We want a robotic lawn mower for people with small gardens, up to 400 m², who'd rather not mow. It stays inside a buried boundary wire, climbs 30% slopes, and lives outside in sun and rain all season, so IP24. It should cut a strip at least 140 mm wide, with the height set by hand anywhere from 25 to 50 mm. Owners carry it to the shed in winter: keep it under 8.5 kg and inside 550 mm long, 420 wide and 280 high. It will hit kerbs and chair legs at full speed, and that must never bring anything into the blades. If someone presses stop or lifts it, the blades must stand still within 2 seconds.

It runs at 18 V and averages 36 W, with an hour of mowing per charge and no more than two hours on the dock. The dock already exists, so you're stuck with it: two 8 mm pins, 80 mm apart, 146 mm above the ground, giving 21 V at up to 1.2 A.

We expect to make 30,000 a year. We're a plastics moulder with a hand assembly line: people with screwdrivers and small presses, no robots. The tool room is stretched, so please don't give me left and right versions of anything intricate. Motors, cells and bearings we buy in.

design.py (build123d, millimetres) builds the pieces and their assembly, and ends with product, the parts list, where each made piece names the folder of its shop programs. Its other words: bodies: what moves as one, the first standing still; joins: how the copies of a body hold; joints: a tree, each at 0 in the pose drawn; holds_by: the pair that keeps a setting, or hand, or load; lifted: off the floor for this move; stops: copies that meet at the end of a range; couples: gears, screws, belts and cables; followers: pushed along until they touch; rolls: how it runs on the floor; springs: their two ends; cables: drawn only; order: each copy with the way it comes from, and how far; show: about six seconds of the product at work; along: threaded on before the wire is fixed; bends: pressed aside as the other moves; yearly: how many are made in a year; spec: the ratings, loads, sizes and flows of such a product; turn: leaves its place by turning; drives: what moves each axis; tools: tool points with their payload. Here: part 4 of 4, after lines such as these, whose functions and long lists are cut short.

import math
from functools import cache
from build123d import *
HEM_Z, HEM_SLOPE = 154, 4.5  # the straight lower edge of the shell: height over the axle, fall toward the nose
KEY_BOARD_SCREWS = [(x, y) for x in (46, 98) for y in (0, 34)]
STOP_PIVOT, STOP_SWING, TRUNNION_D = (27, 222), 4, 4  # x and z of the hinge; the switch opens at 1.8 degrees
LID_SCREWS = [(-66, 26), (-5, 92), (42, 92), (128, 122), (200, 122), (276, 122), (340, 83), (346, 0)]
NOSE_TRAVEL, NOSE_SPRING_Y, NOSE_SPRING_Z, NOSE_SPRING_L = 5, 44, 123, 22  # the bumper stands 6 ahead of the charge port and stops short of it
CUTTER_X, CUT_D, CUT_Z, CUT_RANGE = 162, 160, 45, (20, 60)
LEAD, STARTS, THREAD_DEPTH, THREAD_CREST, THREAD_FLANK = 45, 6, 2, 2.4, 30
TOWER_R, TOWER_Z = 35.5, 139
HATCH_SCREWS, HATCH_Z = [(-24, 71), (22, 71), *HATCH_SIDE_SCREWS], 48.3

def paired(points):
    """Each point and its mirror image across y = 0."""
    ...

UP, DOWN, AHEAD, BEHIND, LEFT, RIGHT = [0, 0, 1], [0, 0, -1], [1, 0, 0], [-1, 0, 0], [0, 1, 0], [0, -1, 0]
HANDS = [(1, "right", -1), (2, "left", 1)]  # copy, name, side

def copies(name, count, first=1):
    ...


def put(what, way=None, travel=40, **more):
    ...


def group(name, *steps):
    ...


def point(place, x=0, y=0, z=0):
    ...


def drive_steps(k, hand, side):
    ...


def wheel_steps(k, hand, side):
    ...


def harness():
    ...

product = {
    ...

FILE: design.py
    # Rails
    #   18 V, 8 A peak: battery with its protection board, 10 A fuse, main switch (VSW). The dock charges it with 21 V, 1.2 A through a diode and a MOSFET.
    #   18 V, 4.5 A rated, 7.8 A peak (VM): from VSW through a 16 A relay, precharged through 47 ohms and measured by the controller.
    #   5 V, 1 A: step-down converter, fed through a diode each from VSW and from the dock, so that a flat pack is charged too; the controller switches it off
    #     before the pack is empty. It feeds both relays, the buzzer and the motors' Hall sensors.
    #   3.3 V, 0.3 A: regulator on 5 V, for the controller, latches, radio, tilt sensor, key board, front board and Hall boards. A CR1220 cell keeps the clock.
    # Loads and inputs
    #   Right and left drive motor: a 5 A bridge each, 1 A rated, limited to 2.1 A; 8-core lead with the Hall signals, to an XH socket.
    #   Cutter motor: a 5 A bridge, 2.5 A rated, limited to 3.6 A (2.9 A rms a pin), through the brake relay; 8-core lead with a free loop for the 40 mm lift, to an XH socket.
    #     At rest that relay joins the windings through two resistors of 1 ohm, which stops the disc (1.8e-4 kg m2, 3500 rpm) in about 1.1 s, with or without power.
    #   Stop switch: two yellow wires, in the coil circuit of both relays. It also clears a latch, so they stay off until the controller is started anew.
    #   Boundary coils and lift sensor: front board, white flat cable. Lifting clears a second latch and drops the brake relay, without the controller.
    #   Bump sensors: two Hall boards, grey flat cables, to analogue inputs. Keys and lamps: key board, 9-core cable.
    # All leads come finished and tested: with keyed JST plugs, push-on tabs for the switches and ring terminals for the charge contacts. The battery lead and the charge lead
    # carry their grommets, and their VH plugs pass the grommets' holes in the tub. Plugs and terminals are not drawn
    "cables": list(harness()),
    "order": [
        put("Tub-1"), put("Battery grommet-1", DOWN, 60), put("Port grommet-1", AHEAD),
        put("Wiper-1", DOWN, 60), put("Wiper ring-1", DOWN, 60), put(copies("Wiper screw", 3), DOWN, 60),
        group("cutter", put("Motor cup-1"), put("Motor seal-1", UP, 120), put(["Cutter motor-1", "Cutter rotor-1"], UP, 135), put(copies("Cutter motor screw", 4), DOWN)), put("@cutter", UP, 160),
        put("Height nut-1", UP, 45, lead=LEAD, at=[CUTTER_X, 0, TOWER_Z]), put("Height drum-1", UP, 70), put("Drum ring-1", UP, 80), put("Detent spring-1", UP, 70),
        put(copies("Ring screw", 4), UP, 70),
        *(step for hand in HANDS for step in drive_steps(*hand)),
        put("Swivel bush-1", DOWN, 70), put("Swivel bush-2", UP, 100),
        group("caster", put("Caster fork-1"), put("Caster stem-1", DOWN, 120), group("caster wheel", put("Caster half-1"), put("Caster half-2", [0, 1, 0])),
              put("@caster wheel", DOWN, 60), put("Caster axle-1", RIGHT, 50), put("Axle clip-1", UP, 110)), put("@caster", DOWN, 110),
        put("Stem clip-1", BEHIND, 20), put("Lift magnet-1", UP, 70),
        put("Cap seal-1", UP, 120), put("Swivel cap-1", UP, 120), put(copies("Cap screw", 2), UP, 110),
        put(["Main board-1", *copies("Hall board", 2)], UP, 100), put("Front board-1", UP, 70), put(copies("Board screw", 13), UP, 100), put("Main switch-1", BEHIND, 60),
        put("Rim gasket-1", UP, 60),
        group("lid", put("Lid-1"), put("Vent-1", UP), put("Vent nut-1", DOWN), put("Knob seal-1", DOWN, 50),
              put("Key mat-1", DOWN, 90), put("Key board-1", DOWN, 70), put(copies("Key board screw", len(paired(KEY_BOARD_SCREWS))), DOWN, 80),
              put("Switch seal-1", UP), put(["Stop switch-1", "Stop switch plunger-1"], UP), put("Switch nut-1", DOWN, 60), put(copies("Stop spring", 2), UP),
              put("Stop button-1", UP), put(copies("Stop washer", 2), UP), put(copies("Stop screw", 2), UP)), put("@lid", UP, 60),
        put(copies("Lid screw", len(paired(LID_SCREWS))), UP, 60), put("Knob-1", UP),
        put("Blade hub-1", DOWN, 60), put("Hub set screw-1", [0, 1, 0], 30),
        group("disc", put("Blade disc-1"), put(copies("Blade insert", 3), DOWN), put(copies("Blade", 3), DOWN), put(copies("Blade screw", 3), DOWN)), put("@disc", DOWN, 70),
        put(copies("Disc screw", 3), DOWN, 60),
        put(copies("Bumper spring", 2), AHEAD), group("bumper", put("Front bumper-1"), *(put(copies(name, 2), point(Rot(Y=HEM_SLOPE), z=-1), 100) for name in ("Bumper magnet", "Magnet screw"))),
        put("@bumper", DOWN, 140),
        put(copies("Bumper washer", 4), DOWN, 130), put(copies("Bumper screw", 4), DOWN, 140),
        *({"put": [f"{hand.title()} skirt-1"], "path": [[0, -side * 3.5, 0], [0, 0, -110]]} for _, hand, side in HANDS), put(copies("Skirt screw", 4), DOWN, 100),
        put("Blade guard-1", DOWN, 90), put(copies("Guard screw", 4), DOWN, 100),
        group("port", put("Charge port-1"), put(copies("Charge contact", 2), BEHIND), put(copies("Contact screw", 2), BEHIND)), put("@port", AHEAD, 50), put(copies("Port screw", 2), AHEAD, 60),
        *(step for hand in HANDS for step in wheel_steps(*hand)),
        group("top", put("Top insert-1"), put("Key panel-1", UP), put(copies("Panel screw", 4), DOWN, 70), put("Shell-1", DOWN, 70), put(copies("Insert screw", 8), DOWN, 100)),
        put("@top", UP, 130),
        put(copies("Shell screw", 6), DOWN, 210), put("Rear bumper-1", BEHIND, 70), put(copies("Rear bumper screw", 3), DOWN, 160),
        group("pack", put(["Battery-1", "Battery plug-1"]), put("Battery pad-1", UP)), put("@pack", DOWN, 100),
        group("hatch", put("Battery hatch-1"), put("Hatch gasket-1", UP)), put("@hatch", DOWN, 60), put(copies("Hatch screw", len(paired(HATCH_SCREWS))), DOWN, 60),
    ],
    "show": [
        {"move": {"height knob": 120}, "seconds": 1.2},
        {"move": {"disc": 1440, "roll": 350}, "seconds": 2.2, "steady": True},
        {"move": {"bumper": NOSE_TRAVEL}, "seconds": 0.2},
        {"move": {"bumper": 0, "caster.turn": 180, "disc": 2160, "roll": 200}, "seconds": 1.2},
        {"move": {"stop button": STOP_SWING, "height knob": -80}, "seconds": 1.2},
    ],
    "spec": {"size": [480, None, 248], "grams": 7600, "volts": 18, "watts": 36, "run_hours": 1, "ip": 24,
             "loads": [{"joint": f"{hand} wheel", "newton_metres": 3.1} for _, hand, _ in HANDS]},
}
